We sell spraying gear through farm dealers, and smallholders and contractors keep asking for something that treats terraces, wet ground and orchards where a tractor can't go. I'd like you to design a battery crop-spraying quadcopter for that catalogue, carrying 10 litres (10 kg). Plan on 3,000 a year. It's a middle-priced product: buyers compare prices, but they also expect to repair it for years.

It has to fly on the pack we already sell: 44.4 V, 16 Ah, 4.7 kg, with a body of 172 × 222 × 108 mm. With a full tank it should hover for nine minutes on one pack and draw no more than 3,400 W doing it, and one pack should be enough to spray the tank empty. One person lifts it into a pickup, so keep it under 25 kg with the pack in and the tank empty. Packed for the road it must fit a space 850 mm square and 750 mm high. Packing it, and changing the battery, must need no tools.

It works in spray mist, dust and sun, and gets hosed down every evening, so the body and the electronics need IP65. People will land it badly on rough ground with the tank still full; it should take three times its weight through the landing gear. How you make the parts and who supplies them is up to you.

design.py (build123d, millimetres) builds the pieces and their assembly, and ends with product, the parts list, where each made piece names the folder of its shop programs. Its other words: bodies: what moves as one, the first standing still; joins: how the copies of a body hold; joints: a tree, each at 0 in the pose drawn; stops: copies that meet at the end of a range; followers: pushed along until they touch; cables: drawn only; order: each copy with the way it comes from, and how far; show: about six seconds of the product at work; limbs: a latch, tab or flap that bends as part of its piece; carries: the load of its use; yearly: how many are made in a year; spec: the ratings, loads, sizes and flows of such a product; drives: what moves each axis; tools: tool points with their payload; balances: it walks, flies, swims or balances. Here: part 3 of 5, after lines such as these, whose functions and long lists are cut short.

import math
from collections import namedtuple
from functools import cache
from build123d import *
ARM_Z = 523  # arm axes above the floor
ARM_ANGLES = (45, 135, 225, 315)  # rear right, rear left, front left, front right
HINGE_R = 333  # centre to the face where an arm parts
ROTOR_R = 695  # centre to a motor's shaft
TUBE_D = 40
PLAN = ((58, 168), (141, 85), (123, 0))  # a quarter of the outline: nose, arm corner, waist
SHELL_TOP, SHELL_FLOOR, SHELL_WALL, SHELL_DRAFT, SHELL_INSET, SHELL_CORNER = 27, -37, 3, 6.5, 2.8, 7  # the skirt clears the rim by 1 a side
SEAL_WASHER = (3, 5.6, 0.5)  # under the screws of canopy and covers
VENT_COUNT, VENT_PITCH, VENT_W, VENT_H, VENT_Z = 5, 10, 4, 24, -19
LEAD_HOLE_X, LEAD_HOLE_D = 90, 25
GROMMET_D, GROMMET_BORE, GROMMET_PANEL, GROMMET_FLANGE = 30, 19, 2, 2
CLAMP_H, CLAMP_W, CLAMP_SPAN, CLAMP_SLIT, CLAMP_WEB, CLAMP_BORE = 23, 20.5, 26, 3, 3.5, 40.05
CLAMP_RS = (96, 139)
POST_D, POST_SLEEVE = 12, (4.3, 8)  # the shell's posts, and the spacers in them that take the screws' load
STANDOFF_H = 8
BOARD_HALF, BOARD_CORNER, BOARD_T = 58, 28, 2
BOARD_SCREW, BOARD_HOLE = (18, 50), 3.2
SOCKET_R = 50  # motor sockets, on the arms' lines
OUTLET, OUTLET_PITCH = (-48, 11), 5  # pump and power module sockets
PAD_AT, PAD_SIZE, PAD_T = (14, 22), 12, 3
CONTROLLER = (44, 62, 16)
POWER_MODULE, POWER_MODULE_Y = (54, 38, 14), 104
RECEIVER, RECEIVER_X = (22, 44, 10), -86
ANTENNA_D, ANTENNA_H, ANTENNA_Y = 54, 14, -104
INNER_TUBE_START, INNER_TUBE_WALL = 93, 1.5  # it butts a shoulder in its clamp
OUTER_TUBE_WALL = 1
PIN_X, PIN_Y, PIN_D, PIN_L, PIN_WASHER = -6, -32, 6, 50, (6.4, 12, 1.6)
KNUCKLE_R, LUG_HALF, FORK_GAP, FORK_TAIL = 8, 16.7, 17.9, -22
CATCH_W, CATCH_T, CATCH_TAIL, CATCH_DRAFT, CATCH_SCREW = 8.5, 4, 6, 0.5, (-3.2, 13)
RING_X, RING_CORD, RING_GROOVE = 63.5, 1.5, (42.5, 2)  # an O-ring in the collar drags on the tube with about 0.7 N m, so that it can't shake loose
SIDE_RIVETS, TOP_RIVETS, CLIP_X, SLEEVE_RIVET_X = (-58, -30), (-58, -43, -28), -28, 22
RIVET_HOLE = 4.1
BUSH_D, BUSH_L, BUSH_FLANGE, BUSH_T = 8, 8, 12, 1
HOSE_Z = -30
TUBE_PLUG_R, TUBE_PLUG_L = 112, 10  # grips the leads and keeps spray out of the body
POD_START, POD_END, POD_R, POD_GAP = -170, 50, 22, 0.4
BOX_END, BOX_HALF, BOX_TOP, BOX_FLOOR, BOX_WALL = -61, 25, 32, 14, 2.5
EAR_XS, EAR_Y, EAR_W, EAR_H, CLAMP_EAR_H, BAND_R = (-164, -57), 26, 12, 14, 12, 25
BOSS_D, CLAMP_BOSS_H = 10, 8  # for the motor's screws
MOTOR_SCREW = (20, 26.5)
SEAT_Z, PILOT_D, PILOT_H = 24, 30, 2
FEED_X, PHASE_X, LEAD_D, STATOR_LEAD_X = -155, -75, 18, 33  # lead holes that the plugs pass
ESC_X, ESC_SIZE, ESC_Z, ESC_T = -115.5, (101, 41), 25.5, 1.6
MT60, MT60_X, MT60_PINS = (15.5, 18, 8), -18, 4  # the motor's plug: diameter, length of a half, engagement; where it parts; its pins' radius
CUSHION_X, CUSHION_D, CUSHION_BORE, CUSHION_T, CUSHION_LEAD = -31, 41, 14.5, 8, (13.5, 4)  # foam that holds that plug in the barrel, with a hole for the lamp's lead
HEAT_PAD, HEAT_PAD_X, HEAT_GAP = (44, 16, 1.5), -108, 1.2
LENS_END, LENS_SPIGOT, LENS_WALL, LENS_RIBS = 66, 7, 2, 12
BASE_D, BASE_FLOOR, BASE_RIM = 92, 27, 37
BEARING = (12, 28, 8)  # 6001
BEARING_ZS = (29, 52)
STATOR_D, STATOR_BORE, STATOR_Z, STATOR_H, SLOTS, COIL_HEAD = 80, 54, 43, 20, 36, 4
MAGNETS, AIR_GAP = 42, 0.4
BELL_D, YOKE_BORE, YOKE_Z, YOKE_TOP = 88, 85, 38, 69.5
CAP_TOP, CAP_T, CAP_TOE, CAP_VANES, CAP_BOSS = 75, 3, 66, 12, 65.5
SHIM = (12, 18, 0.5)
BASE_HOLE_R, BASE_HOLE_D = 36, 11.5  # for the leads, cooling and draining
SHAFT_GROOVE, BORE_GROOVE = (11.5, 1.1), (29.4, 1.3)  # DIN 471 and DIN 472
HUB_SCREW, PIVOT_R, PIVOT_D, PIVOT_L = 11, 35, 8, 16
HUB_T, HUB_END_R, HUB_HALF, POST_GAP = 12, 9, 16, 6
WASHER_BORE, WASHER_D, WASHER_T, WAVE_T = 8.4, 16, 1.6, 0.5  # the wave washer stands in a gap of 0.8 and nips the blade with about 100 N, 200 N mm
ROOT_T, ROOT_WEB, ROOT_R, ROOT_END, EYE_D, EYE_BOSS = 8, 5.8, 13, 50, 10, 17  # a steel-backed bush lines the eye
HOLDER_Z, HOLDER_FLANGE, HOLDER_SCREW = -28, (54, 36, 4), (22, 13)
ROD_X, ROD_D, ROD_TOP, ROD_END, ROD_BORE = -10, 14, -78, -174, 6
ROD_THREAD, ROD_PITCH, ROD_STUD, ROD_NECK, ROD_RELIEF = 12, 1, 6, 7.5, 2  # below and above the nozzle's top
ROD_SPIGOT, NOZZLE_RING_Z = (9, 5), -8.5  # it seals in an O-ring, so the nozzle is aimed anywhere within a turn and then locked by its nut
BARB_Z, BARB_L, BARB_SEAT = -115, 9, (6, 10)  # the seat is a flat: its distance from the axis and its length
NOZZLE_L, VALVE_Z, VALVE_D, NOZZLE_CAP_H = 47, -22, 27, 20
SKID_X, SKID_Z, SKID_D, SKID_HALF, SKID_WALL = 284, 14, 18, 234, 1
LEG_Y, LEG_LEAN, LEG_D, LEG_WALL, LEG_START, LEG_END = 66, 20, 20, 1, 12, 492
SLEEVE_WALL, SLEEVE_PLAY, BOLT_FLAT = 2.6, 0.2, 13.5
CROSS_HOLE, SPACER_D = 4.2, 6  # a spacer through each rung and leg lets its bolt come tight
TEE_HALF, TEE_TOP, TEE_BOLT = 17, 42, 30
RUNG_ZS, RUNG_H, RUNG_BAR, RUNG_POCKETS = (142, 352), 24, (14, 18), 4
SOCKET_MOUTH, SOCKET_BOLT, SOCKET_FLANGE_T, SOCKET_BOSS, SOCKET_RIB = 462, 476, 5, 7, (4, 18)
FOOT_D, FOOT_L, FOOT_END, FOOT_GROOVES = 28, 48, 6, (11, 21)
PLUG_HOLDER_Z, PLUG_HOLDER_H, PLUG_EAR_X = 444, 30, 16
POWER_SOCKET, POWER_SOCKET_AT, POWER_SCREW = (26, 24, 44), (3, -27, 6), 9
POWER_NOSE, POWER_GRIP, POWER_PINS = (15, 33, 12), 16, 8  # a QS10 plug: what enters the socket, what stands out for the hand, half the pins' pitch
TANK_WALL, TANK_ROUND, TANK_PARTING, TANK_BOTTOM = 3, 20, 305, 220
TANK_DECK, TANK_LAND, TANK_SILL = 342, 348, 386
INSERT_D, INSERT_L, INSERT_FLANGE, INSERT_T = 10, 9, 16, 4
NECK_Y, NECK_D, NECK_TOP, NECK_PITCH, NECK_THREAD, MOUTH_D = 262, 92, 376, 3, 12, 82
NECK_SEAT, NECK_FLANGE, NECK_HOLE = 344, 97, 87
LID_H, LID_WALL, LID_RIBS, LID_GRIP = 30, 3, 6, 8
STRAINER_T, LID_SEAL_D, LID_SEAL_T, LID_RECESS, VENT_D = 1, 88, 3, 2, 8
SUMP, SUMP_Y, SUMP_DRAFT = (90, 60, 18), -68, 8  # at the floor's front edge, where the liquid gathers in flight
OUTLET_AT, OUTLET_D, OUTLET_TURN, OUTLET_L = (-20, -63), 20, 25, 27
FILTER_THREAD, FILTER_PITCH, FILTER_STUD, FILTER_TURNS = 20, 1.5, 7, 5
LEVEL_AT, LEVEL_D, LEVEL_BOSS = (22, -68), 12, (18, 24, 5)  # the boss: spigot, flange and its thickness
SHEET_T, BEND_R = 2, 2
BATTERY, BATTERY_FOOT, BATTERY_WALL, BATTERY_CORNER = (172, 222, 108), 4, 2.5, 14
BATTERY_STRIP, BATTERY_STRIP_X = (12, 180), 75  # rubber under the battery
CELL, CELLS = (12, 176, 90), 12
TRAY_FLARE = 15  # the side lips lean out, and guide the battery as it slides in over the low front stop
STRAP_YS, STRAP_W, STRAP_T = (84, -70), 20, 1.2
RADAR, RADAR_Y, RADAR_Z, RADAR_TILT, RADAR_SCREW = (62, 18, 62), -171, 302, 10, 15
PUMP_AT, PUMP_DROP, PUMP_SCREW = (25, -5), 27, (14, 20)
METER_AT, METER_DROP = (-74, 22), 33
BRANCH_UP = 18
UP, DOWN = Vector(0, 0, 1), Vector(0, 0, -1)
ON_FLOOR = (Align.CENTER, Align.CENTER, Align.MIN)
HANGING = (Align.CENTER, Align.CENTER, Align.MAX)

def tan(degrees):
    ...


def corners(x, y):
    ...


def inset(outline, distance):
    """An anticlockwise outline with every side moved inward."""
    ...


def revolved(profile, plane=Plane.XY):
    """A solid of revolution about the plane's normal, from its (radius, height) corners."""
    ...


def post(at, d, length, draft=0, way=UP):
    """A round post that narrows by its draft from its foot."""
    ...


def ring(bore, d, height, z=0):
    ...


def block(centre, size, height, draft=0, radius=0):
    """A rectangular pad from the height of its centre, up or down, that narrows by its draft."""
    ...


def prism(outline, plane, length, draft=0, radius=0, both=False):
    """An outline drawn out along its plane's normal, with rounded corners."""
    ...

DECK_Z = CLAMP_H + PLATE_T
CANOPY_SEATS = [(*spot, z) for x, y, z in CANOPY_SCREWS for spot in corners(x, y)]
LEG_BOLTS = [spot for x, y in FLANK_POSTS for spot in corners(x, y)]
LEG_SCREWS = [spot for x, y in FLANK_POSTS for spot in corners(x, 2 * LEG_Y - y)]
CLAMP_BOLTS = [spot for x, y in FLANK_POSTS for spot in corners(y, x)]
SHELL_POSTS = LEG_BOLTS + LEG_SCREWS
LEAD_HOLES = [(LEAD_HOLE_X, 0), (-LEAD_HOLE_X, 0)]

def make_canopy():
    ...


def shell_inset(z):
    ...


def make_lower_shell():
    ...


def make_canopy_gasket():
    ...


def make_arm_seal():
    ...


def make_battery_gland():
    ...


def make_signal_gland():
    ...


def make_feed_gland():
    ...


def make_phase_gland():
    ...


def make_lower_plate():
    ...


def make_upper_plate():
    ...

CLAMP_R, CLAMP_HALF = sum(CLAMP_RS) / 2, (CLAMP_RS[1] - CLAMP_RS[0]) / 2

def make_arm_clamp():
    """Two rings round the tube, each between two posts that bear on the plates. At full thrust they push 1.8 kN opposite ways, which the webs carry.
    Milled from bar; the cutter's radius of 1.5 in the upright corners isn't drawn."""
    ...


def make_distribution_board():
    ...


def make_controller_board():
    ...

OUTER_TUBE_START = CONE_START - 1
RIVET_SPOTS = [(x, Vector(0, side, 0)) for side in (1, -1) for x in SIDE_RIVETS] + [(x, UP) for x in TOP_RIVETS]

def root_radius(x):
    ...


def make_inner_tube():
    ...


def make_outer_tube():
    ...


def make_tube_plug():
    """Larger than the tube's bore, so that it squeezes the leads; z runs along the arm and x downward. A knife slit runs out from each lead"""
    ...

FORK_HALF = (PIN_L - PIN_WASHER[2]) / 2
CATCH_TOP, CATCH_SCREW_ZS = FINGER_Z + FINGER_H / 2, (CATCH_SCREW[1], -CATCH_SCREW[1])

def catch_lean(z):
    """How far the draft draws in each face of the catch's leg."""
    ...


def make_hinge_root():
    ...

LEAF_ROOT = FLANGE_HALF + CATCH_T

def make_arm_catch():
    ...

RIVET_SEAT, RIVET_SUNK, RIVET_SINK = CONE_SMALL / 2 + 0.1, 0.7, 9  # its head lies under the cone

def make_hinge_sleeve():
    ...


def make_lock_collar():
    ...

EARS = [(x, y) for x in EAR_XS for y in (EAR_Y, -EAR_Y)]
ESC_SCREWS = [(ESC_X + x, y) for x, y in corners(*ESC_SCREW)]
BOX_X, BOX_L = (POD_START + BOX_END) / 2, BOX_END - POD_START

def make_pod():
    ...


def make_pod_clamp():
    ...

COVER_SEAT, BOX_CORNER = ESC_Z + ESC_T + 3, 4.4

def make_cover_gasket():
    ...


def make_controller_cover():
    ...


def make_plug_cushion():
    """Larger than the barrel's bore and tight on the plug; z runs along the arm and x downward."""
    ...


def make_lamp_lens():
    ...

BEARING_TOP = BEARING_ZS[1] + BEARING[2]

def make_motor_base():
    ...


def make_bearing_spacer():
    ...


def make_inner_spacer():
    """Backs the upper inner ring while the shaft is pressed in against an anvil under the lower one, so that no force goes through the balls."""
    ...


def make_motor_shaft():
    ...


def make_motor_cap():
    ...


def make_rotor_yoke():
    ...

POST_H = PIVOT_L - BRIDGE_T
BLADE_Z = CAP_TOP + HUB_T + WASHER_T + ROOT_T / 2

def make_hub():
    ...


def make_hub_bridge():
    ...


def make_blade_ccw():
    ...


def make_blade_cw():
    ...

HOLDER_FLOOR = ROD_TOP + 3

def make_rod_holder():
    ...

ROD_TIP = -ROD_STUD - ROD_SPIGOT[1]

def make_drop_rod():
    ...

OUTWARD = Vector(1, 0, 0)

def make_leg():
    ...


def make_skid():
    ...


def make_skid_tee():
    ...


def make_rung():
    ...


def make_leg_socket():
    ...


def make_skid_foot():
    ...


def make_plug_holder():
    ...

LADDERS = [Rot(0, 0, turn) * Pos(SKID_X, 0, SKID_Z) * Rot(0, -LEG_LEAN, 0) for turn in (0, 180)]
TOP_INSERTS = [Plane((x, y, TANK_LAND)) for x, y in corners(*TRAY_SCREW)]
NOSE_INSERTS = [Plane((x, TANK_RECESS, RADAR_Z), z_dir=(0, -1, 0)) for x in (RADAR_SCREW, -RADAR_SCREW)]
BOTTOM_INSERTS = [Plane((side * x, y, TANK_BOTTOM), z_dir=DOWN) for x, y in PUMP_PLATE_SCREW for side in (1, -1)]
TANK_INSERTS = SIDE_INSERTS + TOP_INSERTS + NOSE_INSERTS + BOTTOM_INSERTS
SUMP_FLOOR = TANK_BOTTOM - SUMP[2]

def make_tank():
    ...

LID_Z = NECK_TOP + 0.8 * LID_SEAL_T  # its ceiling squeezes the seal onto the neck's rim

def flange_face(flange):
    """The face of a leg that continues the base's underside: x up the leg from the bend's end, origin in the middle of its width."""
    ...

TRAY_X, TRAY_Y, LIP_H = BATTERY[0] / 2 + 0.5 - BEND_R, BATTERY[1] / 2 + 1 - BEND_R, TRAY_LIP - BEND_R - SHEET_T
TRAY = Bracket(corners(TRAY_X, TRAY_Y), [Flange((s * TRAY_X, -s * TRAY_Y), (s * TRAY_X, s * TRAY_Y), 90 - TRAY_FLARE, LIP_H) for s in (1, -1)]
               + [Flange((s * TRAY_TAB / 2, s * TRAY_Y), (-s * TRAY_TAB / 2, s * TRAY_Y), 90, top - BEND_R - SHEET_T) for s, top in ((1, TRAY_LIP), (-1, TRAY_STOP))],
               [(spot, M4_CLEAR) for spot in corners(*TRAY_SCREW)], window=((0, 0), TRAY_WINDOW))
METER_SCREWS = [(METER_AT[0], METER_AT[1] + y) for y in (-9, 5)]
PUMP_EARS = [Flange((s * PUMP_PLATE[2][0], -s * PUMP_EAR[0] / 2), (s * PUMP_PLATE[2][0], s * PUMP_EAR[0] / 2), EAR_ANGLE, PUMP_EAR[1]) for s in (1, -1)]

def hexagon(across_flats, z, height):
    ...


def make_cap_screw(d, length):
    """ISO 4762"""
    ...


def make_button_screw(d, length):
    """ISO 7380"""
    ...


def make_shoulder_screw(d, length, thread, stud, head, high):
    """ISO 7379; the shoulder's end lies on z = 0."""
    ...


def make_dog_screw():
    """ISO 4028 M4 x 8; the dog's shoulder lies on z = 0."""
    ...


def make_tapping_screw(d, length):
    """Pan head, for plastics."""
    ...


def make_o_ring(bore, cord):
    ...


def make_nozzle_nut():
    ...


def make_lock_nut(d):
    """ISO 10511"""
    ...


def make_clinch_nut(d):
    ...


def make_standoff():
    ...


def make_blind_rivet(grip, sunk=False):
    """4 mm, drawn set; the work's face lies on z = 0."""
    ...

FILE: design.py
def make_hinge_bush():
    return revolved([(PIN_D / 2 + 0.02, BUSH_T), (BUSH_FLANGE / 2, BUSH_T), (BUSH_FLANGE / 2, 0), (BUSH_D / 2, 0), (BUSH_D / 2, BUSH_T - BUSH_L + 0.6),
                     (BUSH_D / 2 - 0.3, BUSH_T - BUSH_L), (PIN_D / 2 + 0.02, BUSH_T - BUSH_L)])


def make_bearing_inner():
    return ring(BEARING[0], 17.1, BEARING[2])


def make_bearing_outer():
    return revolved([(8.65, 0.3), (11.4, 0.3), (11.4, 0), (BEARING[1] / 2, 0), (BEARING[1] / 2, BEARING[2]), (11.4, BEARING[2]), (11.4, BEARING[2] - 0.3),
                     (8.65, BEARING[2] - 0.3)])


def make_circlip(groove, width, thickness):
    """Sprung into its groove: a positive width lies outside it, on a shaft; a negative one inside, in a bore."""
    r = groove / 2
    with BuildPart() as clip:
        with BuildSketch():
            Circle(max(r, r + width))
            with Locations(*[(side * 3.2, -math.sqrt((r + width) ** 2 - 3.2**2)) for side in (1, -1)]):
                Circle(1.5)
                Circle(0.7, mode=Mode.SUBTRACT)
            if width > 0:
                Circle(r, mode=Mode.SUBTRACT)
            else:
                with BuildSketch(mode=Mode.SUBTRACT):
                    Circle(r + width)
                    with Locations(*[(side * 3.2, -math.sqrt((r + width) ** 2 - 3.2**2)) for side in (1, -1)]):
                        Circle(1.5, mode=Mode.SUBTRACT)
            Rectangle(3.2, 20, align=(Align.CENTER, Align.MAX), mode=Mode.SUBTRACT)
        extrude(amount=thickness)
    return clip.part


def make_tank_insert():
    """Blind, so that the tank stays tight; the tank's face lies on z = 0."""
    return revolved([(0, -INSERT_L), (INSERT_D / 2 - 0.4, -INSERT_L), (INSERT_D / 2, 0.8 - INSERT_L), (INSERT_D / 2, 0), (INSERT_FLANGE / 2, 0),
                     (INSERT_FLANGE / 2, INSERT_T), (2, INSERT_T), (2, 2 - INSERT_L), (0, 2 - INSERT_L)])


def make_grommet():
    with BuildPart() as grommet:
        with Locations((0, 0, GROMMET_FLANGE / 2), (0, 0, -GROMMET_PANEL - GROMMET_FLANGE / 2)):
            Cylinder(GROMMET_D / 2, GROMMET_FLANGE)
        fillet(grommet.edges(), 0.4 * GROMMET_FLANGE)
        Cylinder(LEAD_HOLE_D / 2, GROMMET_PANEL, align=HANGING)
        Hole(GROMMET_BORE / 2)
        fillet(grommet.edges().filter_by(GeomType.CIRCLE).filter_by(lambda edge: abs(edge.radius - GROMMET_BORE / 2) < 0.01), 0.2 * GROMMET_FLANGE)
    return grommet.part


def make_lead_sleeve(hole, length):
    """Its flange lies on z = 0."""
    r = hole / 2
    return revolved([(r - 0.8, 1), (r + 1, 1), (r + 1, 0), (r + 0.25, 0), (r + 0.25, 0.5 - length), (r - 0.3, -length), (r - 0.8, -length)])


def make_hose_clip():
    with BuildPart() as clip:
        add(post((-3, 0, HOSE_Z), 11, 6, way=(1, 0, 0)))
        add(post((0, 0, HOSE_Z + 4), 6, -root_radius(CLIP_X) - HOSE_Z - 4))
        add(post((0, 0, HOSE_Z + 4), RIVET_HOLE - 0.1, -HOSE_Z - 4 - TUBE_D / 2 + 3))
        add(post((0, 0, INNER_TUBE_WALL + 0.2 - TUBE_D / 2), RIVET_HOLE + 0.7, 3, 15))  # the barb, behind the tube's wall
        add(block((0, 0, -root_radius(CLIP_X)), (6, 1.4), 10), mode=Mode.SUBTRACT)  # its two legs spring together
        add(post((-4, 0, HOSE_Z), 7, 8, way=(1, 0, 0)), mode=Mode.SUBTRACT)
    return clip.part


# ---- Stator and magnets
def make_stator_core():
    r = STATOR_D / 2
    with BuildPart() as core:
        with BuildSketch():
            Circle(STATOR_BORE / 2 + 3)
            with PolarLocations(r - 6, SLOTS):
                Rectangle(10, 2.6)
            with PolarLocations(r, SLOTS):
                Rectangle(2.6, 5.4)
            Circle(r, mode=Mode.INTERSECT)
            Circle(STATOR_BORE / 2, mode=Mode.SUBTRACT)
        extrude(amount=STATOR_H)
    return core.part


def make_stator_winding():
    inner, outer = STATOR_BORE / 2 + 3.2, STATOR_D / 2 - 1.6
    with BuildPart() as coil:
        with BuildSketch(Plane.YZ.offset(inner)):
            with Locations((0, STATOR_H / 2)):
                SlotOverall(STATOR_H + 2 * COIL_HEAD - 1, 5, rotation=90)
                Rectangle(2.6, STATOR_H, mode=Mode.SUBTRACT)
        extrude(amount=outer - inner)
    with BuildPart() as winding:
        add(ring(2 * inner + 2, 2 * outer - 2, 2, -COIL_HEAD))  # the links between the coils
        with PolarLocations(0, SLOTS):
            add(coil.part)
    return winding.part


def make_rotor_magnets():
    r = YOKE_BORE / 2 - 0.02
    with BuildPart() as magnets:
        with BuildSketch():
            Circle(r)
            Circle(STATOR_D / 2 + AIR_GAP, mode=Mode.SUBTRACT)
            with PolarLocations(r - 1.9, MAGNETS):
                Rectangle(3, 1, mode=Mode.SUBTRACT)
        extrude(amount=STATOR_H)
    return magnets.part


# ---- Electronics
def make_cased_unit(size):
    """A cased module with its sockets sunk in both long sides."""
    width, length, height = size
    with BuildPart() as unit:
        add(block((0, 0, 0), (width, length), height, radius=3))
        chamfer(unit.edges().group_by(Axis.Z)[-1], 1)
        with GridLocations(width, length / 3.4, 2, 3):
            add(block((0, 0, height - 4.5), (2, length / 5), 2.5), mode=Mode.SUBTRACT)
    return unit.part


def make_antenna():
    r = ANTENNA_D / 2
    return revolved([(0, 0), (r, 0), (r, ANTENNA_H - 6), (r - 2, ANTENNA_H - 2.5), (r - 8, ANTENNA_H), (0, ANTENNA_H)])


def keyed_body(width, depth, z, height):
    """The outline of an XT plug: two corners are cut, so that it fits one way only."""
    w, d, cut = width / 2, depth / 2, 0.3 * depth
    return prism([(d, -w), (d, w - cut), (d - cut, w), (cut - d, w), (-d, w - cut), (-d, -w)], Plane.XY.offset(z), height)


def make_xt_socket(width, depth):
    with BuildPart() as socket:
        add(keyed_body(width, depth, 0, depth + 6))
        add(keyed_body(width - 2, depth - 2, depth - 1, 7), mode=Mode.SUBTRACT)
    return socket.part


def make_xt_plug(width, depth):
    with BuildPart() as plug:
        add(keyed_body(width - 1.96, depth - 1.96, depth - 1, 7))
        add(keyed_body(width, depth, depth + 6, depth + 2))
    return plug.part


XT60, XT30 = (16, 8), (10.4, 5.4)


def phase_nose(play=0):
    """The nose of an MT60: a flat keys it."""
    d, _, engaged = MT60
    with BuildPart() as nose:
        Cylinder(d / 2 - 1 + play, engaged, align=ON_FLOOR)
        split(bisect_by=Plane.YZ.offset(d / 2 - 2.5 + play), keep=Keep.BOTTOM)
    return nose.part


def make_phase_socket():
    with BuildPart() as socket:
        Cylinder(MT60[0] / 2, MT60[1], align=HANGING)
        add(phase_nose(0.02))
    return socket.part


def make_phase_plug():
    with BuildPart() as plug:
        Cylinder(MT60[0] / 2, MT60[1], align=ON_FLOOR)
        add(phase_nose(), mode=Mode.SUBTRACT)
    return plug.part


POWER_FACE = Plane.XZ.offset(POWER_SOCKET[1] / 2)


def make_power_socket():
    with BuildPart() as socket:
        Box(*POWER_SOCKET)
        chamfer(socket.edges().filter_by(Axis.Y), 3)
        with BuildSketch(POWER_FACE):
            RectangleRounded(*POWER_NOSE[:2], 3)
        extrude(amount=-POWER_NOSE[2], mode=Mode.SUBTRACT)
        add([post((POWER_SOCKET[0] / 2, 0, z - POWER_SOCKET_AT[2]), 3, 5.2, way=-OUTWARD) for z in (POWER_SCREW, -POWER_SCREW)], mode=Mode.SUBTRACT)
    return socket.part


def make_power_plug():
    width, height, engaged = POWER_NOSE
    with BuildPart() as plug:
        with BuildSketch(POWER_FACE):
            RectangleRounded(width + 0.04, height + 0.04, 3)
        extrude(amount=-engaged)
        with BuildSketch(POWER_FACE):
            RectangleRounded(width + 1, height + 1, 3.5)
        extrude(amount=POWER_GRIP)
        with BuildSketch(*[POWER_FACE.offset(POWER_GRIP - 4 * k) for k in range(3)]):  # ribs for a gloved hand
            RectangleRounded(width + 3, height + 3, 4.5)
        extrude(amount=-2)
    return plug.part


# ---- Battery
BATTERY_FRONT, BATTERY_SIDE = -BATTERY[1] / 2, BATTERY[0] / 2
KEYPAD, KEYPAD_ZS, SIDE_PLATE, HANDLE_Z, HANDLE_H = (72, 32), (82, 26), (130, 76), 54, 24
BATTERY_BOSS, BATTERY_SEAM, END_CAP, BUMPER = 3, 0.8, 18, (15, 22, 1.5)

LEAD_BLOCK, LEAD_BLOCK_AT = (22, 26, 26), (-96, 33)


def battery_room(z, height):
    return block((0, 0, z), [size - 2 * BATTERY_WALL - 2 for size in BATTERY[:2]], height, radius=2 * BATTERY_CORNER - 4)


def make_battery_lid():
    return battery_room(BATTERY[2] - BATTERY_WALL, BATTERY_WALL)


def make_battery_case():
    width, length, height = BATTERY
    with BuildPart() as case:
        Box(width, length, height, align=ON_FLOOR)
        chamfer(case.edges().filter_by(Axis.Z), BATTERY_CORNER)
        chamfer(case.edges().group_by(Axis.Z)[-1], 3)
        with Locations((0, BATTERY_FRONT, 9)):
            Box(108, 2 * BATTERY_BOSS, height - 13, align=ON_FLOOR)
        with Locations(*[(side * (KEYPAD[0] / 2 + 3), BATTERY_FRONT - BATTERY_BOSS, 0) for side in (1, -1)]):  # seams of the front panel
            Box(1, 2 * BATTERY_SEAM, height, align=ON_FLOOR, mode=Mode.SUBTRACT)
        with BuildSketch(*[Plane.XZ.offset(side * (length / 2 - END_CAP)) for side in (1, -1)]):  # seams of the end caps
            Rectangle(width + 2, height, align=(Align.CENTER, Align.MIN))
            Rectangle(width - 2 * BATTERY_SEAM, height, align=(Align.CENTER, Align.MIN), mode=Mode.SUBTRACT)
        extrude(amount=0.5, both=True, mode=Mode.SUBTRACT)
        for x, y in corners(BATTERY_SIDE - BATTERY_CORNER / 2, length / 2 - BATTERY_CORNER / 2):  # bumpers
            with BuildSketch(Plane((x, y, height / 2), z_dir=(math.copysign(1, x), math.copysign(1, y), 0), x_dir=UP)):
                with GridLocations(height - BUMPER[1] - 10, 1, 2, 1):
                    RectangleRounded(BUMPER[1], BUMPER[0], 2)
            extrude(amount=BUMPER[2], taper=20)
        add(battery_room(BATTERY_WALL, height), mode=Mode.SUBTRACT)
        with Locations((BATTERY_SIDE, 0, height / 2), (-BATTERY_SIDE, 0, height / 2)):
            Box(2, *SIDE_PLATE, mode=Mode.SUBTRACT)
    return case.part


def make_battery_side_plate():
    with BuildPart() as plate:
        Box(0.8, *SIDE_PLATE)
        chamfer(plate.edges().filter_by(Axis.X), 8)
        for y, z in corners(SIDE_PLATE[0] / 2 - 8, SIDE_PLATE[1] / 2 - 8):  # the heads of its screws
            add(post((0, y, z), 5.6, 1.6, 30, OUTWARD))
            add(post((1.6, y, z), 2, 1, way=-OUTWARD), mode=Mode.SUBTRACT)
    return plate.part


def make_battery_keypad(keys):
    width, height = KEYPAD
    with BuildPart() as keypad:
        with BuildSketch(Plane.XZ):
            RectangleRounded(width, height, 2)
            with Locations((0, height / 2 + 6), (0, -height / 2 - 6)):
                RegularPolygon(14, 6, mode=Mode.SUBTRACT)
        extrude(amount=0.8)
        if keys:
            with BuildSketch(Plane.XZ):
                with Locations((-21, 0)):
                    Rectangle(11, 11, rotation=45)
                with Locations(*[(9 * k, 0) for k in range(4)]):
                    Circle(2.2)
            extrude(amount=1.6)
    return keypad.part


def make_battery_handle():
    x, y, reach = BATTERY_SIDE - BATTERY_CORNER, BATTERY_FRONT, 14
    line = [(-x, y), (8 - x, y - reach), (x - 8, y - reach), (x, y)]
    return prism(line + [(x - 2.5, y), (x - 9.2, y - reach + 2), (9.2 - x, y - reach + 2), (2.5 - x, y)], Plane.XY.offset(HANDLE_Z - HANDLE_H / 2), HANDLE_H)


def make_battery_lead_block():
    with BuildPart() as outlet:
        with Locations((BATTERY_SIDE + LEAD_BLOCK[0] / 2, LEAD_BLOCK_AT[0], LEAD_BLOCK_AT[1])):
            Box(*LEAD_BLOCK, align=ON_FLOOR)
        fillet(outlet.edges().filter_by(Axis.X), 3)
        with Locations((BATTERY_SIDE + LEAD_BLOCK[0], LEAD_BLOCK_AT[0], LEAD_BLOCK_AT[1] + LEAD_BLOCK[2] / 2)):  # ribs
            with GridLocations(1, 5, 1, 4):
                Box(2, 2, LEAD_BLOCK[2] - 6, mode=Mode.SUBTRACT)
        add(prism([(BATTERY_SIDE - 10, BATTERY_FRONT + 4), (BATTERY_SIDE + 1, BATTERY_FRONT + 4), (BATTERY_SIDE + 1, BATTERY_FRONT + BATTERY_CORNER),
                   (BATTERY_SIDE, BATTERY_FRONT + BATTERY_CORNER)], Plane.XY.offset(LEAD_BLOCK_AT[1] + 2), LEAD_BLOCK[2] - 4))
    return outlet.part


def make_battery_cells():
    """Twelve pouches, taped into one block."""
    with BuildPart() as cell:
        Box(*CELL, align=ON_FLOOR)
        chamfer(cell.edges().filter_by(Axis.Y), 1.5)
    with BuildPart() as cells:
        with GridLocations(CELL[0], 1, CELLS, 1):
            add(cell.part)
    return cells.part


def make_battery_strap():
    """One loop round the battery and under its tray."""
    lip, top = flange_face(TRAY.flanges[0]).from_local_coords((LIP_H, 0)), SHEET_T + BATTERY_FOOT + BATTERY[2]
    right = [(lip.X - lip.Z * tan(TRAY_FLARE), 0), (lip.X, lip.Z), (BATTERY_SIDE, top - 3), (BATTERY_SIDE - 3, top)]
    loop = right + [(-x, z) for x, z in right[::-1]]
    with BuildPart() as strap:
        with BuildSketch(Plane.XZ):
            Polygon(*inset(loop, -STRAP_T), align=None)
            Polygon(*loop, align=None, mode=Mode.SUBTRACT)
        extrude(amount=STRAP_W / 2, both=True)
    return strap.part


# ---- Spray system
def make_radar():
    width, depth, height = RADAR
    with BuildPart() as radar:
        Box(width, depth, height)
        fillet(radar.edges().filter_by(Axis.Y), 6)
        chamfer(radar.edges().group_by(Axis.Y)[0], 1.5)
        add([hexagon(12, height / 2, 4), post((0, 0, height / 2 + 4), 10, 7, 12)])  # cable gland
        add([post((side * width / 2, 0, 0), 4, 8, way=(-side, 0, 0)) for side in (1, -1)], mode=Mode.SUBTRACT)
    return radar.part


PUMP_PORT_X, PUMP_PORT_L, PUMP_ELBOW, PUMP_END, PUMP_AXIS = -17, 36, (16, 48), 71, Plane((0, 0, -PUMP_DROP), (0, 1, 0), (1, 0, 0))


def make_pump():
    with BuildPart() as pump:
        add(block((0, 0, 0), (2 * PUMP_SCREW[0] + 10, 2 * PUMP_SCREW[1] + 10), -9, radius=4))
        with BuildSketch(PUMP_AXIS.offset(-30)):
            RectangleRounded(46, 46, 12)
        extrude(amount=26)  # valve head
        add(revolved([(0, -4), (20, -4), (20, 20), (22, 20), (22, PUMP_END - 3), (19, PUMP_END), (0, PUMP_END)], PUMP_AXIS))
        reach, inlet = PUMP_ELBOW  # the inlet ends in an elbow
        add([post((PUMP_PORT_X, -PUMP_PORT_L, -PUMP_DROP), 16, PUMP_PORT_L + inlet + 9, way=(0, 1, 0)), post((PUMP_PORT_X, inlet, -PUMP_DROP), 15, reach, way=(-1, 0, 0))])
        add([post((PUMP_PORT_X, -PUMP_PORT_L, -PUMP_DROP), 7, PUMP_PORT_L + inlet + 5, way=(0, 1, 0)), post((PUMP_PORT_X, inlet, -PUMP_DROP), 6.5, reach, way=(-1, 0, 0))],
            mode=Mode.SUBTRACT)
        add(revolved([(0, 0), (15, 0), (15, 16), (4.05, 16), (4.05, 24), (15.3, 24), (15.3, 60), (4.05, 60), (4.05, 67), (0, 67)], PUMP_AXIS), mode=Mode.SUBTRACT)
        add([post((x, y, 0), 4, 8, way=DOWN) for x, y in corners(*PUMP_SCREW)], mode=Mode.SUBTRACT)
        add(post((PUMP_END - 20, 0, -PUMP_DROP), 4, 25, way=(0, 1, 0)), mode=Mode.SUBTRACT)  # for its lead
    return pump.part


def make_pump_rotor():
    with BuildPart() as rotor:
        add(revolved([(0, 6), (4, 6), (4, 24.1), (15, 24.1), (15, 59.9), (4, 59.9), (4, 66), (0, 66)], PUMP_AXIS))
        add(post((4, 1.5, -PUMP_DROP), 24, 8, way=(1, 0, 0)))  # the eccentric that works the diaphragm
    return rotor.part


METER_PORT = 30


def make_flowmeter():
    with BuildPart() as meter:
        add(block((0, -2, 0), (12, 22), 14 - METER_DROP, radius=3))
        add(revolved([(0, -14), (9, -14), (10, -11), (16, -11), (17, -9), (17, 9), (15, 11), (0, 11)], Plane((0, 0, -METER_DROP), z_dir=(1, 0, 0))))
        add(post((0, -METER_PORT, -METER_DROP), 15, 2 * METER_PORT, way=(0, 1, 0)))
        add(post((0, -METER_PORT, -METER_DROP), 8, 2 * METER_PORT, way=(0, 1, 0)), mode=Mode.SUBTRACT)
        add([post((0, y - METER_AT[1], 0), 3, 7, way=DOWN) for _, y in METER_SCREWS], mode=Mode.SUBTRACT)
    return meter.part


TEE_STEM, TEE_RUN = 12, 17


def make_hose_tee():
    """Its stem plugs into the flowmeter; the origin is at the mouth of that port."""
    with BuildPart() as tee:
        add([post((0, -10, 0), 8, 10 + TEE_STEM, way=(0, 1, 0)), post((0, 0, 0), 11, TEE_STEM, way=(0, 1, 0))])
        add([revolved([(0, 0), (6.5, 0), (6.5, TEE_RUN - 3), (5, TEE_RUN - 3), (5, TEE_RUN - 1.5), (7, TEE_RUN - 1.5), (7, TEE_RUN), (0, TEE_RUN)],
                      Plane((0, TEE_STEM, 0), z_dir=(side, 0, 0))) for side in (1, -1)])
        add([post((0, -10, 0), 5.5, 10 + TEE_STEM, way=(0, 1, 0)), post((-TEE_RUN, TEE_STEM, 0), 6, 2 * TEE_RUN, way=(1, 0, 0))], mode=Mode.SUBTRACT)
    return tee.part


BRANCH_L, BRANCH_LIFT, BRANCH_SPAN, BRANCH_INLET = 18, 8, 7, 20


def make_hose_branch():
    """Two outlets along x and an inlet across them, from either side; it lies on z = 0 over its screw."""
    with BuildPart() as branch:
        add(block((2, 0, 0), (16, 24), BRANCH_LIFT + 2, radius=2))
        add(post((-2, -BRANCH_INLET, BRANCH_LIFT + 1), 13, 2 * BRANCH_INLET, way=(0, 1, 0)))
        add([revolved([(0, 0), (5.5, 0), (5.5, BRANCH_L - 3), (4, BRANCH_L - 3), (4, BRANCH_L - 1.5), (6, BRANCH_L - 1.5), (6, BRANCH_L), (0, BRANCH_L)],
                      Plane((0, y, BRANCH_LIFT), z_dir=(1, 0, 0))) for y in (BRANCH_SPAN, -BRANCH_SPAN)])
        add([post((-2, y, BRANCH_LIFT), 4, BRANCH_L + 2, way=(1, 0, 0)) for y in (BRANCH_SPAN, -BRANCH_SPAN)], mode=Mode.SUBTRACT)
        add([post((-2, -BRANCH_INLET, BRANCH_LIFT + 1), 5, 2 * BRANCH_INLET, way=(0, 1, 0)), post((0, 0, 0), 3, 5)], mode=Mode.SUBTRACT)
    return branch.part


def make_branch_plug():
    """Its head lies on z = 0."""
    return revolved([(0, -8), (2.1, -8), (2.52, -7.4), (2.52, 0), (4.5, 0), (4.5, 2), (0, 2)])


OUTLET_DROP, OUTLET_PORT, BASKET_D = INSERT_T + SHEET_T + PUMP_DROP - SUMP[2], 22, 14


def make_tank_outlet():
    """Flush with the sump's floor, with its port toward +y; the tank's face lies on z = 0."""
    r, bore = OUTLET_D / 2, FILTER_THREAD / 2
    with BuildPart() as outlet:
        add(revolved([(0, -OUTLET_L), (bore + 3, -OUTLET_L), (bore + 3, -3), (r + 6, -3), (r + 6, 0), (r, 0), (r, TANK_WALL), (0, TANK_WALL)]))
        add(post((0, 0, -OUTLET_DROP), 16, OUTLET_PORT, way=(0, 1, 0)))
        add([post((0, 0, -OUTLET_L), FILTER_THREAD, OUTLET_L - 6), post((0, 0, -6), BASKET_D + 0.2, 10), post((0, 0, -OUTLET_DROP), 9, OUTLET_PORT, way=(0, 1, 0))],
            mode=Mode.SUBTRACT)
    return outlet.part


def make_outlet_filter():
    """The basket stands on its screw cap, which also drains the tank; the cap seats on z = 0."""
    r = FILTER_THREAD / 2
    with BuildPart() as basket:
        add(revolved([(0, -6), (r + 4, -6), (r + 4, 0), (r + 2.6, 0), (r + 2.6, -1.6), (r, -1.6), (r, FILTER_STUD), (BASKET_D / 2, FILTER_STUD), (BASKET_D / 2, OUTLET_L - 2),
                      (BASKET_D / 2 - 1.2, OUTLET_L - 2), (BASKET_D / 2 - 1.2, 2), (0, 2)]))
        with PolarLocations(r + 4, 10):
            add(post((0, 0, -6), 2.4, 5))
        with PolarLocations(BASKET_D / 2, 6):
            add(block((0, 0, FILTER_STUD + 1), (5, 3.5), OUTLET_L - FILTER_STUD - 8), mode=Mode.SUBTRACT)
    return basket.part


def make_sensor_boss():
    spigot, flange, thickness = LEVEL_BOSS
    return revolved([(LEVEL_D / 2, -thickness), (flange / 2, -thickness), (flange / 2, 0), (spigot / 2, 0), (spigot / 2, TANK_WALL), (LEVEL_D / 2, TANK_WALL)])


LEVEL_STUD = LEVEL_BOSS[2] + TANK_WALL


def make_level_sensor():
    """It seats on z = 0."""
    with BuildPart() as sensor:
        add(hexagon(17, -5, 5))
        add(revolved([(0, -12), (4, -12), (5, -5), (LEVEL_D / 2, -5), (LEVEL_D / 2, LEVEL_STUD), (0, LEVEL_STUD + LEVEL_D / 2)]))
    return sensor.part


def make_filler_neck():
    r, foot = NECK_D / 2, NECK_SEAT - NECK_TOP
    return revolved([(MOUTH_D / 2, -STRAINER_T), (MOUTH_D / 2 + 1.2, -STRAINER_T), (MOUTH_D / 2 + 1.2, 0), (r - 1, 0), (r, -1), (r, foot + 3),
                     (NECK_FLANGE / 2, foot + 3), (NECK_FLANGE / 2, foot), (NECK_HOLE / 2, foot), (NECK_HOLE / 2, foot - 4), (MOUTH_D / 2, foot - 4)])


def make_fill_strainer():
    r = MOUTH_D / 2 - 1
    with BuildPart() as strainer:
        add(revolved([(0, -55), (r - 10, -55), (r, 0), (r + 2, 0), (r + 2, STRAINER_T), (r - 1, STRAINER_T), (r - 11, -54), (0, -54)]))
        with GridLocations(6, 1, 7, 1):
            add(block((0, 0, -56), (1.5, 34), 3), mode=Mode.SUBTRACT)
    return strainer.part


def make_lid_vent():
    return revolved([(1, -3), (VENT_D / 2 - 0.4, -3), (VENT_D / 2 + 0.4, 0), (VENT_D / 2, 0), (VENT_D / 2, LID_WALL), (7, LID_WALL), (7, LID_WALL + 2), (5, LID_WALL + 4),
                     (1, LID_WALL + 4)])


def make_hose_barb():
    """M5, for 4 mm bore; it seats on z = 0."""
    with BuildPart() as barb:
        add(revolved([(0, -3.5), (2.5, -3.5), (2.5, 0), (2, 0), (2, BARB_L - 4), (2.5, BARB_L - 4), (1.9, BARB_L), (0, BARB_L)]))
        add(hexagon(7, 0, 2.5))
        Hole(1.25)
    return barb.part


def make_nozzle_body():
    """With its anti-drip valve toward +y; the lock nut seats on z = 0."""
    valve = Plane((0, 0, VALVE_Z), z_dir=(0, 1, 0))
    with BuildPart() as body:
        add(revolved([(0, 0), (9, 0), (9, -4), (12.5, -5), (12.5, -8), (8, -11), (8, -NOZZLE_L + 8), (7, -NOZZLE_L + 7), (7, -NOZZLE_L - 10), (0, -NOZZLE_L - 10)]))
        add(revolved([(0, 0), (10, 0), (10, 9), (VALVE_D / 2 - 1, 10), (VALVE_D / 2 - 1, 22), (8, 24), (6, 27), (0, 27)], valve))
        with Locations(valve):
            with PolarLocations(VALVE_D / 2 - 1, 8):
                add(post((0, 0, 11), 3, 11))
        add([post((0, 0, 0), ROD_THREAD, ROD_STUD + ROD_PITCH, way=DOWN), post((0, 0, 0), ROD_SPIGOT[0] + 0.15, ROD_PITCH - ROD_TIP, way=DOWN),
             post((0, 0, NOZZLE_RING_Z - 1), ROD_SPIGOT[0] + 1.6 * RING_CORD, 2), post((0, 0, 0), ROD_BORE, NOZZLE_L + 10, way=DOWN)], mode=Mode.SUBTRACT)
    return body.part


def make_nozzle_cap():
    """Quarter-turn; its top lies on z = 0."""
    with BuildPart() as cap:
        add(revolved([(0, 0), (11.5, 0), (11.5, 4 - NOZZLE_CAP_H), (9, -NOZZLE_CAP_H), (0, -NOZZLE_CAP_H)]))
        add(prism([(-18, -2), (-18, -17), (18, -17), (18, -2)], Plane.XZ, 2, radius=2, both=True))
        add([post((0, 0, 0), 14, 13, way=DOWN), post((0, 0, 0), 10, NOZZLE_CAP_H, way=DOWN)], mode=Mode.SUBTRACT)
    return cap.part


def make_nozzle_tip():
    with BuildPart() as tip:
        add(revolved([(0.35, -NOZZLE_CAP_H - 2), (4, -NOZZLE_CAP_H - 2), (5, -NOZZLE_CAP_H), (5, -13), (7, -13), (7, -10), (2.5, -10), (2.5, 2 - NOZZLE_CAP_H),
                      (0.35, -NOZZLE_CAP_H)]))
        add(prism([(-1, -NOZZLE_CAP_H - 2.5), (1, -NOZZLE_CAP_H - 2.5), (0, -NOZZLE_CAP_H - 0.5)], Plane.YZ, 6, both=True), mode=Mode.SUBTRACT)
    return tip.part


# ---- Where things stand
CENTRE = Pos(0, 0, ARM_Z)
ARMS = [CENTRE * Rot(0, 0, angle) for angle in ARM_ANGLES]
HINGES = [arm * Pos(HINGE_R, 0, 0) for arm in ARMS]
PODS = [arm * Pos(ROTOR_R, 0, 0) for arm in ARMS]
HUBS = [pod * Rot(0, 0, 90) for pod in PODS]
PIVOTS = [hub * Rot(0, 0, turn) * Pos(PIVOT_R, 0, 0) for hub in HUBS for turn in (0, 180)]
SPINS = (1, -1, 1, -1)  # 1: anticlockwise from above
NOZZLES = [Pos((pod * Pos(ROD_X, 0, ROD_END)).position) * Rot(0, 0, 0 if angle < 180 else 180) for pod, angle in zip(PODS, ARM_ANGLES)]
LEGS = [ladder * Pos(0, y, 0) for ladder in LADDERS for y in (LEG_Y, -LEG_Y)]
PLUG_HOLDER = LEGS[1] * Pos(0, 0, PLUG_HOLDER_Z)
POWER = PLUG_HOLDER * Pos(*POWER_SOCKET_AT)
FLIP, TO_X = Rot(180, 0, 0), Rot(0, 90, 0)
BOARD_Z = STANDOFF_H - DECK_Z
BOARD_TOP = BOARD_Z + BOARD_T
OUTLETS = [CENTRE * Pos(OUTLET[0], side * OUTLET[1], BOARD_TOP) for side in (1, -1)]
TRAY_AT = Pos(0, 0, TANK_LAND + INSERT_T)
BATTERY_AT = TRAY_AT * Pos(0, 0, SHEET_T + BATTERY_FOOT)
UNDER_TANK = Pos(0, 0, TANK_BOTTOM - INSERT_T - SHEET_T)
PUMP = UNDER_TANK * Pos(*PUMP_AT)
METER = UNDER_TANK * Pos(*METER_AT)
BRANCHES = [UNDER_TANK * flange_face(flange).location * Pos(BRANCH_UP, 0, 0) for flange in PUMP_EARS]
RADAR_AT = Pos(0, RADAR_Y, RADAR_Z) * Rot(-RADAR_TILT, 0, 0)
TANK_OUTLET = Pos(*OUTLET_AT, SUMP_FLOOR) * Rot(0, 0, OUTLET_TURN)
FILTER = TANK_OUTLET * Pos(0, 0, -OUTLET_L)
LEVEL = Pos(*LEVEL_AT, SUMP_FLOOR)
NECK = Pos(0, NECK_Y, NECK_TOP)
LID = Pos(0, NECK_Y, LID_Z)
VENT_FACE = Plane((0, shell_inset(VENT_Z) + SHELL_WALL - PLAN[0][1], VENT_Z), (1, 0, 0), (0, 1, tan(SHELL_DRAFT)))
BOLTED = [leg * Pos(0, 0, z) for leg in LEGS for z in (0, TEE_BOLT, RUNG_ZS[0], SOCKET_BOLT)] + [PLUG_HOLDER]


def facing(spot, way):
    return Plane(spot, z_dir=way).location


def rivet_places(side):
    return [hinge * facing(Vector(x, 0, 0) + way * root_radius(x), way) for hinge in HINGES for x, way in RIVET_SPOTS if (way != UP) == side]


if __name__ == "__main__":
    arm_seal, arm_clamp, inner_tube, outer_tube = make_arm_seal(), make_arm_clamp(), make_inner_tube(), make_outer_tube()
    hinge_root, hinge_sleeve, lock_collar, arm_catch = make_hinge_root(), make_hinge_sleeve(), make_lock_collar(), make_arm_catch()
    pod, pod_clamp, controller_board, controller_cover, lamp_lens = make_pod(), make_pod_clamp(), make_controller_board(), make_controller_cover(), make_lamp_lens()
    motor_base, bearing_spacer, motor_shaft, motor_cap, rotor_yoke = make_motor_base(), make_bearing_spacer(), make_motor_shaft(), make_motor_cap(), make_rotor_yoke()
    stator_core, stator_winding, rotor_magnets = make_stator_core(), make_stator_winding(), make_rotor_magnets()
    bearing_inner, bearing_outer, inner_spacer = make_bearing_inner(), make_bearing_outer(), make_inner_spacer()
    hub, hub_bridge, blade_ccw, blade_cw, rod_holder, drop_rod = make_hub(), make_hub_bridge(), make_blade_ccw(), make_blade_cw(), make_rod_holder(), make_drop_rod()
    leg, skid, skid_tee, skid_foot, rung, leg_socket = make_leg(), make_skid(), make_skid_tee(), make_skid_foot(), make_rung(), make_leg_socket()
    nozzle_body, nozzle_cap, nozzle_tip = make_nozzle_body(), make_nozzle_cap(), make_nozzle_tip()
    hose_barb, hose_clip, hose_branch = make_hose_barb(), make_hose_clip(), make_hose_branch()
    tank_insert, grommet, hinge_bush, standoff, side_plate = make_tank_insert(), make_grommet(), make_hinge_bush(), make_standoff(), make_battery_side_plate()
    tube_plug, lead_sleeve, base_sleeve = make_tube_plug(), make_lead_sleeve(LEAD_D, 5.5), make_lead_sleeve(BASE_HOLE_D, BASE_FLOOR - SEAT_Z)
    feed_gland, phase_gland, cover_gasket, seal_washer = make_feed_gland(), make_phase_gland(), make_cover_gasket(), ring(*SEAL_WASHER)
    branch_plug, rung_spacer, post_sleeve = make_branch_plug(), ring(4.2, SPACER_D, 2 * BOLT_FLAT, -BOLT_FLAT), ring(*POST_SLEEVE, -DECK_Z - SHELL_FLOOR)
    nozzle_nut, nozzle_ring, collar_ring = make_nozzle_nut(), make_o_ring(ROD_SPIGOT[0], RING_CORD), make_o_ring(TUBE_D, RING_CORD)
    dog_screw, catch_screw, pin_washer = make_dog_screw(), make_tapping_screw(2.9, 9.5), ring(*PIN_WASHER)
    phase_socket, phase_plug, plug_cushion = make_phase_socket(), make_phase_plug(), make_plug_cushion()
    battery_pad, battery_strap = block((0, 0, 0), BATTERY_STRIP, BATTERY_FOOT), make_battery_strap()
    rivet, sunk_rivet = make_blind_rivet(5), make_blind_rivet(RIVET_SEAT - TUBE_D / 2 + OUTER_TUBE_WALL + 0.1, True)
    hinge_pin, blade_screw = make_shoulder_screw(PIN_D, PIN_L, 5, 9.5, 10, 4.5), make_shoulder_screw(PIVOT_D, PIVOT_L, 6, 11, 13, 5.5)
    shaft_circlip, bore_circlip = make_circlip(SHAFT_GROOVE[0], 1.8, 1), make_circlip(BORE_GROOVE[0], -2.6, 1.2)
    shim, lamp_module = ring(*SHIM), post((0, 0, 0), TUBE_D - 2 * LENS_WALL - 0.4, 3, way=DOWN)
    blade_washer, wave_washer, blade_bush = ring(WASHER_BORE, WASHER_D, WASHER_T), ring(WASHER_BORE, WASHER_D, WAVE_T), ring(PIVOT_D + 0.02, EYE_D + 0.04, ROOT_T, -ROOT_T / 2)
    heat_pad, damping_pad = block((0, 0, 0), HEAT_PAD[:2], HEAT_PAD[2]), block((0, 0, 0), (PAD_SIZE, PAD_SIZE), PAD_T)
    motor_socket, motor_plug, small_socket, small_plug = make_xt_socket(*XT60), make_xt_plug(*XT60), make_xt_socket(*XT30), make_xt_plug(*XT30)
    clinch_m3, clinch_m4, nut_m4, nut_m5 = make_clinch_nut(3), make_clinch_nut(4), make_lock_nut(4), make_lock_nut(5)
    cap_screws = {size: make_cap_screw(*size) for size in ((3, 10), (3, 20), (3, 25), (4, 20), (4, 35), (4, 40), (4, 55), (4, 70))}
    button_screws = {size: make_button_screw(*size) for size in ((3, 6), (3, 8), (3, 10), (4, 8), (4, 10), (4, 12), (4, 22), (4, 35))}
    assembly = Compound(children=[
        CENTRE * make_lower_shell(),  # Lower shell-1
        CENTRE * make_canopy(),  # Canopy-1
        CENTRE * Pos(0, 0, SHELL_TOP) * make_canopy_gasket(),  # Canopy gasket-1
        *[CENTRE * Pos(*seat) * seal_washer for seat in CANOPY_SEATS],  # Canopy washer
        *[CENTRE * Pos(x, y, z + SEAL_WASHER[2]) * cap_screws[3, 25] for x, y, z in CANOPY_SEATS[:4]],  # Canopy screw
        *[CENTRE * Pos(x, y, z + SEAL_WASHER[2]) * cap_screws[3, 20] for x, y, z in CANOPY_SEATS[4:]],  # Canopy side screw
        CENTRE * VENT_FACE.location * block((0, 0, 0), (VENT_COUNT * VENT_PITCH + 6, VENT_H + 5), 0.3, radius=3),  # Vent membrane-1
        CENTRE * Pos(LEAD_HOLE_X, 0, SHELL_FLOOR + SHELL_WALL) * make_battery_gland(),  # Battery gland-1
        CENTRE * Pos(-LEAD_HOLE_X, 0, SHELL_FLOOR + SHELL_WALL) * make_signal_gland(),  # Signal gland-1
        *[CENTRE * Pos(x, y, GROMMET_PANEL - DECK_Z) * grommet for x, y in LEAD_HOLES],  # Grommet
        CENTRE * Pos(0, 0, -DECK_Z) * make_lower_plate(),  # Lower plate-1
        CENTRE * Pos(0, 0, CLAMP_H) * make_upper_plate(),  # Upper plate-1
        *[CENTRE * Pos(x, y, -DECK_Z) * FLIP * clinch_m4 for x, y in CLAMP_BOLTS],  # Clamp nut
        *[CENTRE * Pos(x, y, CLAMP_H) * FLIP * clinch_m3 for x, y, _ in CANOPY_SEATS],  # Canopy nut
        *[CENTRE * Pos(x, y, -DECK_Z) * standoff for x, y in corners(*BOARD_SCREW)],  # Standoff
        *[arm * Pos(CLAMP_R, 0, 0) * arm_clamp for arm in ARMS],  # Arm clamp
        *[CENTRE * Pos(x, y, DECK_Z) * cap_screws[4, 55] for x, y in CLAMP_BOLTS],  # Clamp bolt
        *[CENTRE * Pos(x, y, DECK_Z) * cap_screws[4, 70] for x, y in LEG_BOLTS],  # Leg socket bolt
        *[CENTRE * Pos(x, y, -CLAMP_H) * button_screws[4, 22] for x, y in LEG_SCREWS],  # Leg socket screw
        *[CENTRE * Pos(x, y, SHELL_FLOOR) * post_sleeve for x, y in SHELL_POSTS],  # Post spacer
        *[arm * Pos(CLAMP_RS[1], 0, TUBE_D / 2) * dog_screw for arm in ARMS],  # Arm key screw
        CENTRE * Pos(0, 0, BOARD_Z) * make_distribution_board(),  # Distribution board-1
        *[CENTRE * Pos(x, y, BOARD_TOP) * button_screws[3, 8] for x, y in corners(*BOARD_SCREW)],  # Board screw
        *[arm * Pos(SOCKET_R, 0, BOARD_TOP) * motor_socket for arm in ARMS],  # Motor socket
        *[arm * Pos(SOCKET_R, 0, BOARD_TOP) * motor_plug for arm in ARMS],  # Motor plug
        *[outlet * small_socket for outlet in OUTLETS],  # Outlet socket
        *[outlet * small_plug for outlet in OUTLETS],  # Outlet plug
        *[CENTRE * Pos(x, y, BOARD_TOP) * damping_pad for x, y in corners(*PAD_AT)],  # Damping pad
        CENTRE * Pos(0, 0, BOARD_TOP + PAD_T) * make_cased_unit(CONTROLLER),  # Flight controller-1
        CENTRE * Pos(0, POWER_MODULE_Y, DECK_Z) * make_cased_unit(POWER_MODULE),  # Power module-1
        CENTRE * Pos(RECEIVER_X, 0, DECK_Z) * make_cased_unit(RECEIVER),  # Receiver-1
        CENTRE * Pos(0, ANTENNA_Y, DECK_Z) * make_antenna(),  # Satellite unit-1
        *[arm * arm_seal for arm in ARMS],  # Arm seal
        *[arm * Pos(INNER_TUBE_START, 0, 0) * inner_tube for arm in ARMS],  # Inner tube
        *[arm * Pos(TUBE_PLUG_R, 0, 0) * TO_X * tube_plug for arm in ARMS],  # Tube plug
        *[hinge * hinge_root for hinge in HINGES],  # Hinge root
        *[place * rivet for place in rivet_places(True)],  # Side rivet
        *[place * rivet for place in rivet_places(False)],  # Top rivet
        *[hinge * Pos(CLIP_X, 0, 0) * hose_clip for hinge in HINGES],  # Hose clip
        *[hinge * arm_catch for hinge in HINGES],  # Arm catch
        *[hinge * facing((CATCH_SCREW[0], LEAF_ROOT - catch_lean(z), z), (0, 1, 0)) * catch_screw for hinge in HINGES for z in CATCH_SCREW_ZS],  # Catch screw
        *[hinge * Pos(PIN_X, PIN_Y, -FORK_HALF) * hinge_pin for hinge in HINGES],  # Hinge pin
        *[hinge * Pos(PIN_X, PIN_Y, FORK_HALF) * pin_washer for hinge in HINGES],  # Hinge washer
        *[hinge * Pos(PIN_X, PIN_Y, -FORK_HALF) * FLIP * nut_m5 for hinge in HINGES],  # Hinge nut
        *[hinge * Pos(PIN_X, PIN_Y, 0) * way * Pos(0, 0, LUG_HALF) * hinge_bush for hinge in HINGES for way in (Location(), FLIP)],  # Hinge bush
        *[hinge * hinge_sleeve for hinge in HINGES],  # Hinge sleeve
        *[hinge * facing((SLEEVE_RIVET_X, -RIVET_SEAT, 0), (0, -1, 0)) * sunk_rivet for hinge in HINGES],  # Sleeve rivet
        *[hinge * TO_X * lock_collar for hinge in HINGES],  # Lock collar
        *[hinge * Pos(RING_X, 0, 0) * TO_X * collar_ring for hinge in HINGES],  # Collar ring
        *[hinge * Pos(OUTER_TUBE_START, 0, 0) * outer_tube for hinge in HINGES],  # Outer tube
        *[place * pod for place in PODS],  # Pod
        *[place * pod_clamp for place in PODS],  # Pod clamp
        *[place * Pos(x, y, -CLAMP_EAR_H) * FLIP * cap_screws[4, 20] for place in PODS for x, y in EARS],  # Pod screw

        *[place * Pos(x, y, -CLAMP_BOSS_H) * FLIP * cap_screws[4, 40] for place in PODS for x, y in corners(*MOTOR_SCREW)],  # Motor screw
        *[place * Pos(FEED_X, 0, POD_R) * feed_gland for place in PODS],  # Feed gland
        *[place * Pos(PHASE_X, 0, POD_R) * phase_gland for place in PODS],  # Phase gland
        *[place * Pos(STATOR_LEAD_X, 0, POD_R) * lead_sleeve for place in PODS],  # Lead sleeve
        *[place * Pos(MT60_X, 0, 0) * TO_X * phase_socket for place in PODS],  # Phase socket
        *[place * Pos(MT60_X, 0, 0) * TO_X * phase_plug for place in PODS],  # Phase plug
        *[place * Pos(CUSHION_X, 0, 0) * TO_X * plug_cushion for place in PODS],  # Plug cushion
        *[place * Pos(BOX_X, 0, BOX_TOP) * cover_gasket for place in PODS],  # Cover gasket
        *[place * Pos(HEAT_PAD_X, 0, ESC_Z - HEAT_GAP) * heat_pad for place in PODS],  # Heat pad
        *[place * Pos(ESC_X, 0, ESC_Z) * controller_board for place in PODS],  # Controller board
        *[place * controller_cover for place in PODS],  # Controller cover
        *[place * Pos(x, y, COVER_SEAT) * seal_washer for place in PODS for x, y in ESC_SCREWS],  # Cover washer
        *[place * Pos(x, y, COVER_SEAT + SEAL_WASHER[2]) * cap_screws[3, 10] for place in PODS for x, y in ESC_SCREWS],  # Cover screw
        *[place * Pos(POD_END, 0, 0) * TO_X * lamp_lens for place in PODS],  # Lamp lens
        *[place * Pos(POD_END - 2, 0, 0) * TO_X * lamp_module for place in PODS],  # Lamp module
        *[place * motor_base for place in PODS],  # Motor base
        *[place * Pos(BASE_HOLE_R, 0, BASE_FLOOR) * base_sleeve for place in PODS],  # Base sleeve
        *[place * Pos(0, 0, STATOR_Z) * stator_core for place in PODS],  # Stator core
        *[place * Pos(0, 0, STATOR_Z) * stator_winding for place in PODS],  # Stator winding
        *[place * Pos(0, 0, z) * bearing_outer for place in PODS for z in BEARING_ZS],  # Bearing outer ring
        *[place * Pos(0, 0, z) * bearing_inner for place in PODS for z in BEARING_ZS],  # Bearing inner ring
        *[place * Pos(0, 0, BEARING_ZS[0] + BEARING[2]) * bearing_spacer for place in PODS],  # Bearing spacer
        *[place * Pos(0, 0, BEARING_ZS[0] + BEARING[2]) * inner_spacer for place in PODS],  # Inner spacer
        *[place * Pos(0, 0, BEARING_TOP) * bore_circlip for place in PODS],  # Bore circlip
        *[place * motor_shaft for place in HUBS],  # Motor shaft
        *[place * Pos(0, 0, BEARING_ZS[0] - SHIM[2]) * shim for place in HUBS],  # Shim
        *[place * Pos(0, 0, BEARING_ZS[0] - SHIM[2] - 1) * shaft_circlip for place in HUBS],  # Shaft circlip
        *[place * motor_cap for place in HUBS],  # Motor cap
        *[place * Pos(0, 0, YOKE_Z) * rotor_yoke for place in HUBS],  # Rotor yoke
        *[place * Pos(0, 0, STATOR_Z) * rotor_magnets for place in HUBS],  # Rotor magnets
        *[place * Pos(0, 0, CAP_TOP) * hub for place in HUBS],  # Hub
        *[place * Pos(0, 0, CAP_TOP + HUB_T + POST_H) * hub_bridge for place in HUBS],  # Hub bridge
        *[place * Pos(x, y, CAP_TOP + HUB_T + PIVOT_L) * cap_screws[4, 35] for place in HUBS for x, y in corners(HUB_SCREW, HUB_SCREW)],  # Hub screw
        *[pivot * Pos(0, 0, CAP_TOP + HUB_T) * blade_screw for pivot in PIVOTS],  # Blade screw
        *[pivot * Pos(0, 0, CAP_TOP + HUB_T + z) * blade_washer for pivot in PIVOTS for z in (0, WASHER_T + ROOT_T)],  # Blade washer
        *[pivot * Pos(0, 0, CAP_TOP + HUB_T + 2 * WASHER_T + ROOT_T) * wave_washer for pivot in PIVOTS],  # Wave washer
        *[pivot * Pos(0, 0, BLADE_Z) * blade_bush for pivot in PIVOTS],  # Blade bush
        *[pivot * Pos(0, 0, BLADE_Z) * blade_ccw for k, pivot in enumerate(PIVOTS) if SPINS[k // 2] > 0],  # Blade CCW
        *[pivot * Pos(0, 0, BLADE_Z) * blade_cw for k, pivot in enumerate(PIVOTS) if SPINS[k // 2] < 0],  # Blade CW
        *[place * rod_holder for place in PODS],  # Rod holder
        *[place * Pos(x, y, HOLDER_Z - HOLDER_FLANGE[2]) * FLIP * button_screws[3, 10] for place in PODS for x, y in corners(*HOLDER_SCREW)],  # Holder screw
        *[place * Pos(ROD_X, 0, ROD_END) * drop_rod for place in PODS],  # Drop rod
        *[place * Pos(ROD_X, 0, HOLDER_FLOOR) * button_screws[4, 12] for place in PODS],  # Rod screw
        *[place * facing((ROD_X - BARB_SEAT[0], 0, BARB_Z), (-1, 0, 0)) * hose_barb for place in PODS],  # Hose barb
        *[place * nozzle_nut for place in NOZZLES],  # Nozzle nut
        *[place * Pos(0, 0, NOZZLE_RING_Z) * nozzle_ring for place in NOZZLES],  # Nozzle ring
        *[place * nozzle_body for place in NOZZLES],  # Nozzle body
        *[place * Pos(0, 0, -NOZZLE_L) * nozzle_cap for place in NOZZLES],  # Nozzle cap
        *[place * Pos(0, 0, -NOZZLE_L) * nozzle_tip for place in NOZZLES],  # Nozzle tip
        *[ladder * Pos(0, -SKID_HALF, 0) * skid for ladder in LADDERS],  # Skid
        *[ladder * facing((0, side * (SKID_HALF + FOOT_END), 0), (0, -side, 0)) * skid_foot for ladder in LADDERS for side in (1, -1)],  # Skid foot
        *[place * skid_tee for place in LEGS],  # Skid tee
        *[place * Pos(0, 0, LEG_START) * leg for place in LEGS],  # Leg
        *[ladder * Pos(0, 0, z) * rung for ladder in LADDERS for z in RUNG_ZS],  # Rung
        *[place * Pos(0, 0, z) * TO_X * rung_spacer for place in LEGS for z in RUNG_ZS],  # Rung spacer
        *[place * leg_socket for place in LEGS],  # Leg socket
        *[place * TO_X * Pos(0, 0, BOLT_FLAT) * button_screws[4, 35] for place in BOLTED],  # Cross bolt
        *[place * TO_X * FLIP * Pos(0, 0, BOLT_FLAT) * nut_m4 for place in BOLTED],  # Cross nut
        *[place * Pos(BOLT_FLAT, 0, RUNG_ZS[1]) * TO_X * button_screws[4, 35] for place in LEGS],  # Tank bolt
        PLUG_HOLDER * make_plug_holder(),  # Plug holder-1
        POWER * make_power_socket(),  # Power socket-1
        POWER * make_power_plug(),  # Power plug-1
        *[PLUG_HOLDER * Pos(PLUG_EAR_X + 3.5, POWER_SOCKET_AT[1], z) * TO_X * button_screws[3, 8] for z in (POWER_SCREW, -POWER_SCREW)],  # Power socket screw
        Location() * make_tank(),  # Tank-1
        *[seat.location * tank_insert for seat in TANK_INSERTS],  # Tank insert
        *[seat.location * Pos(0, 0, INSERT_T + SHEET_T) * button_screws[4, 10] for seat in TOP_INSERTS + NOSE_INSERTS + BOTTOM_INSERTS],  # Bracket screw
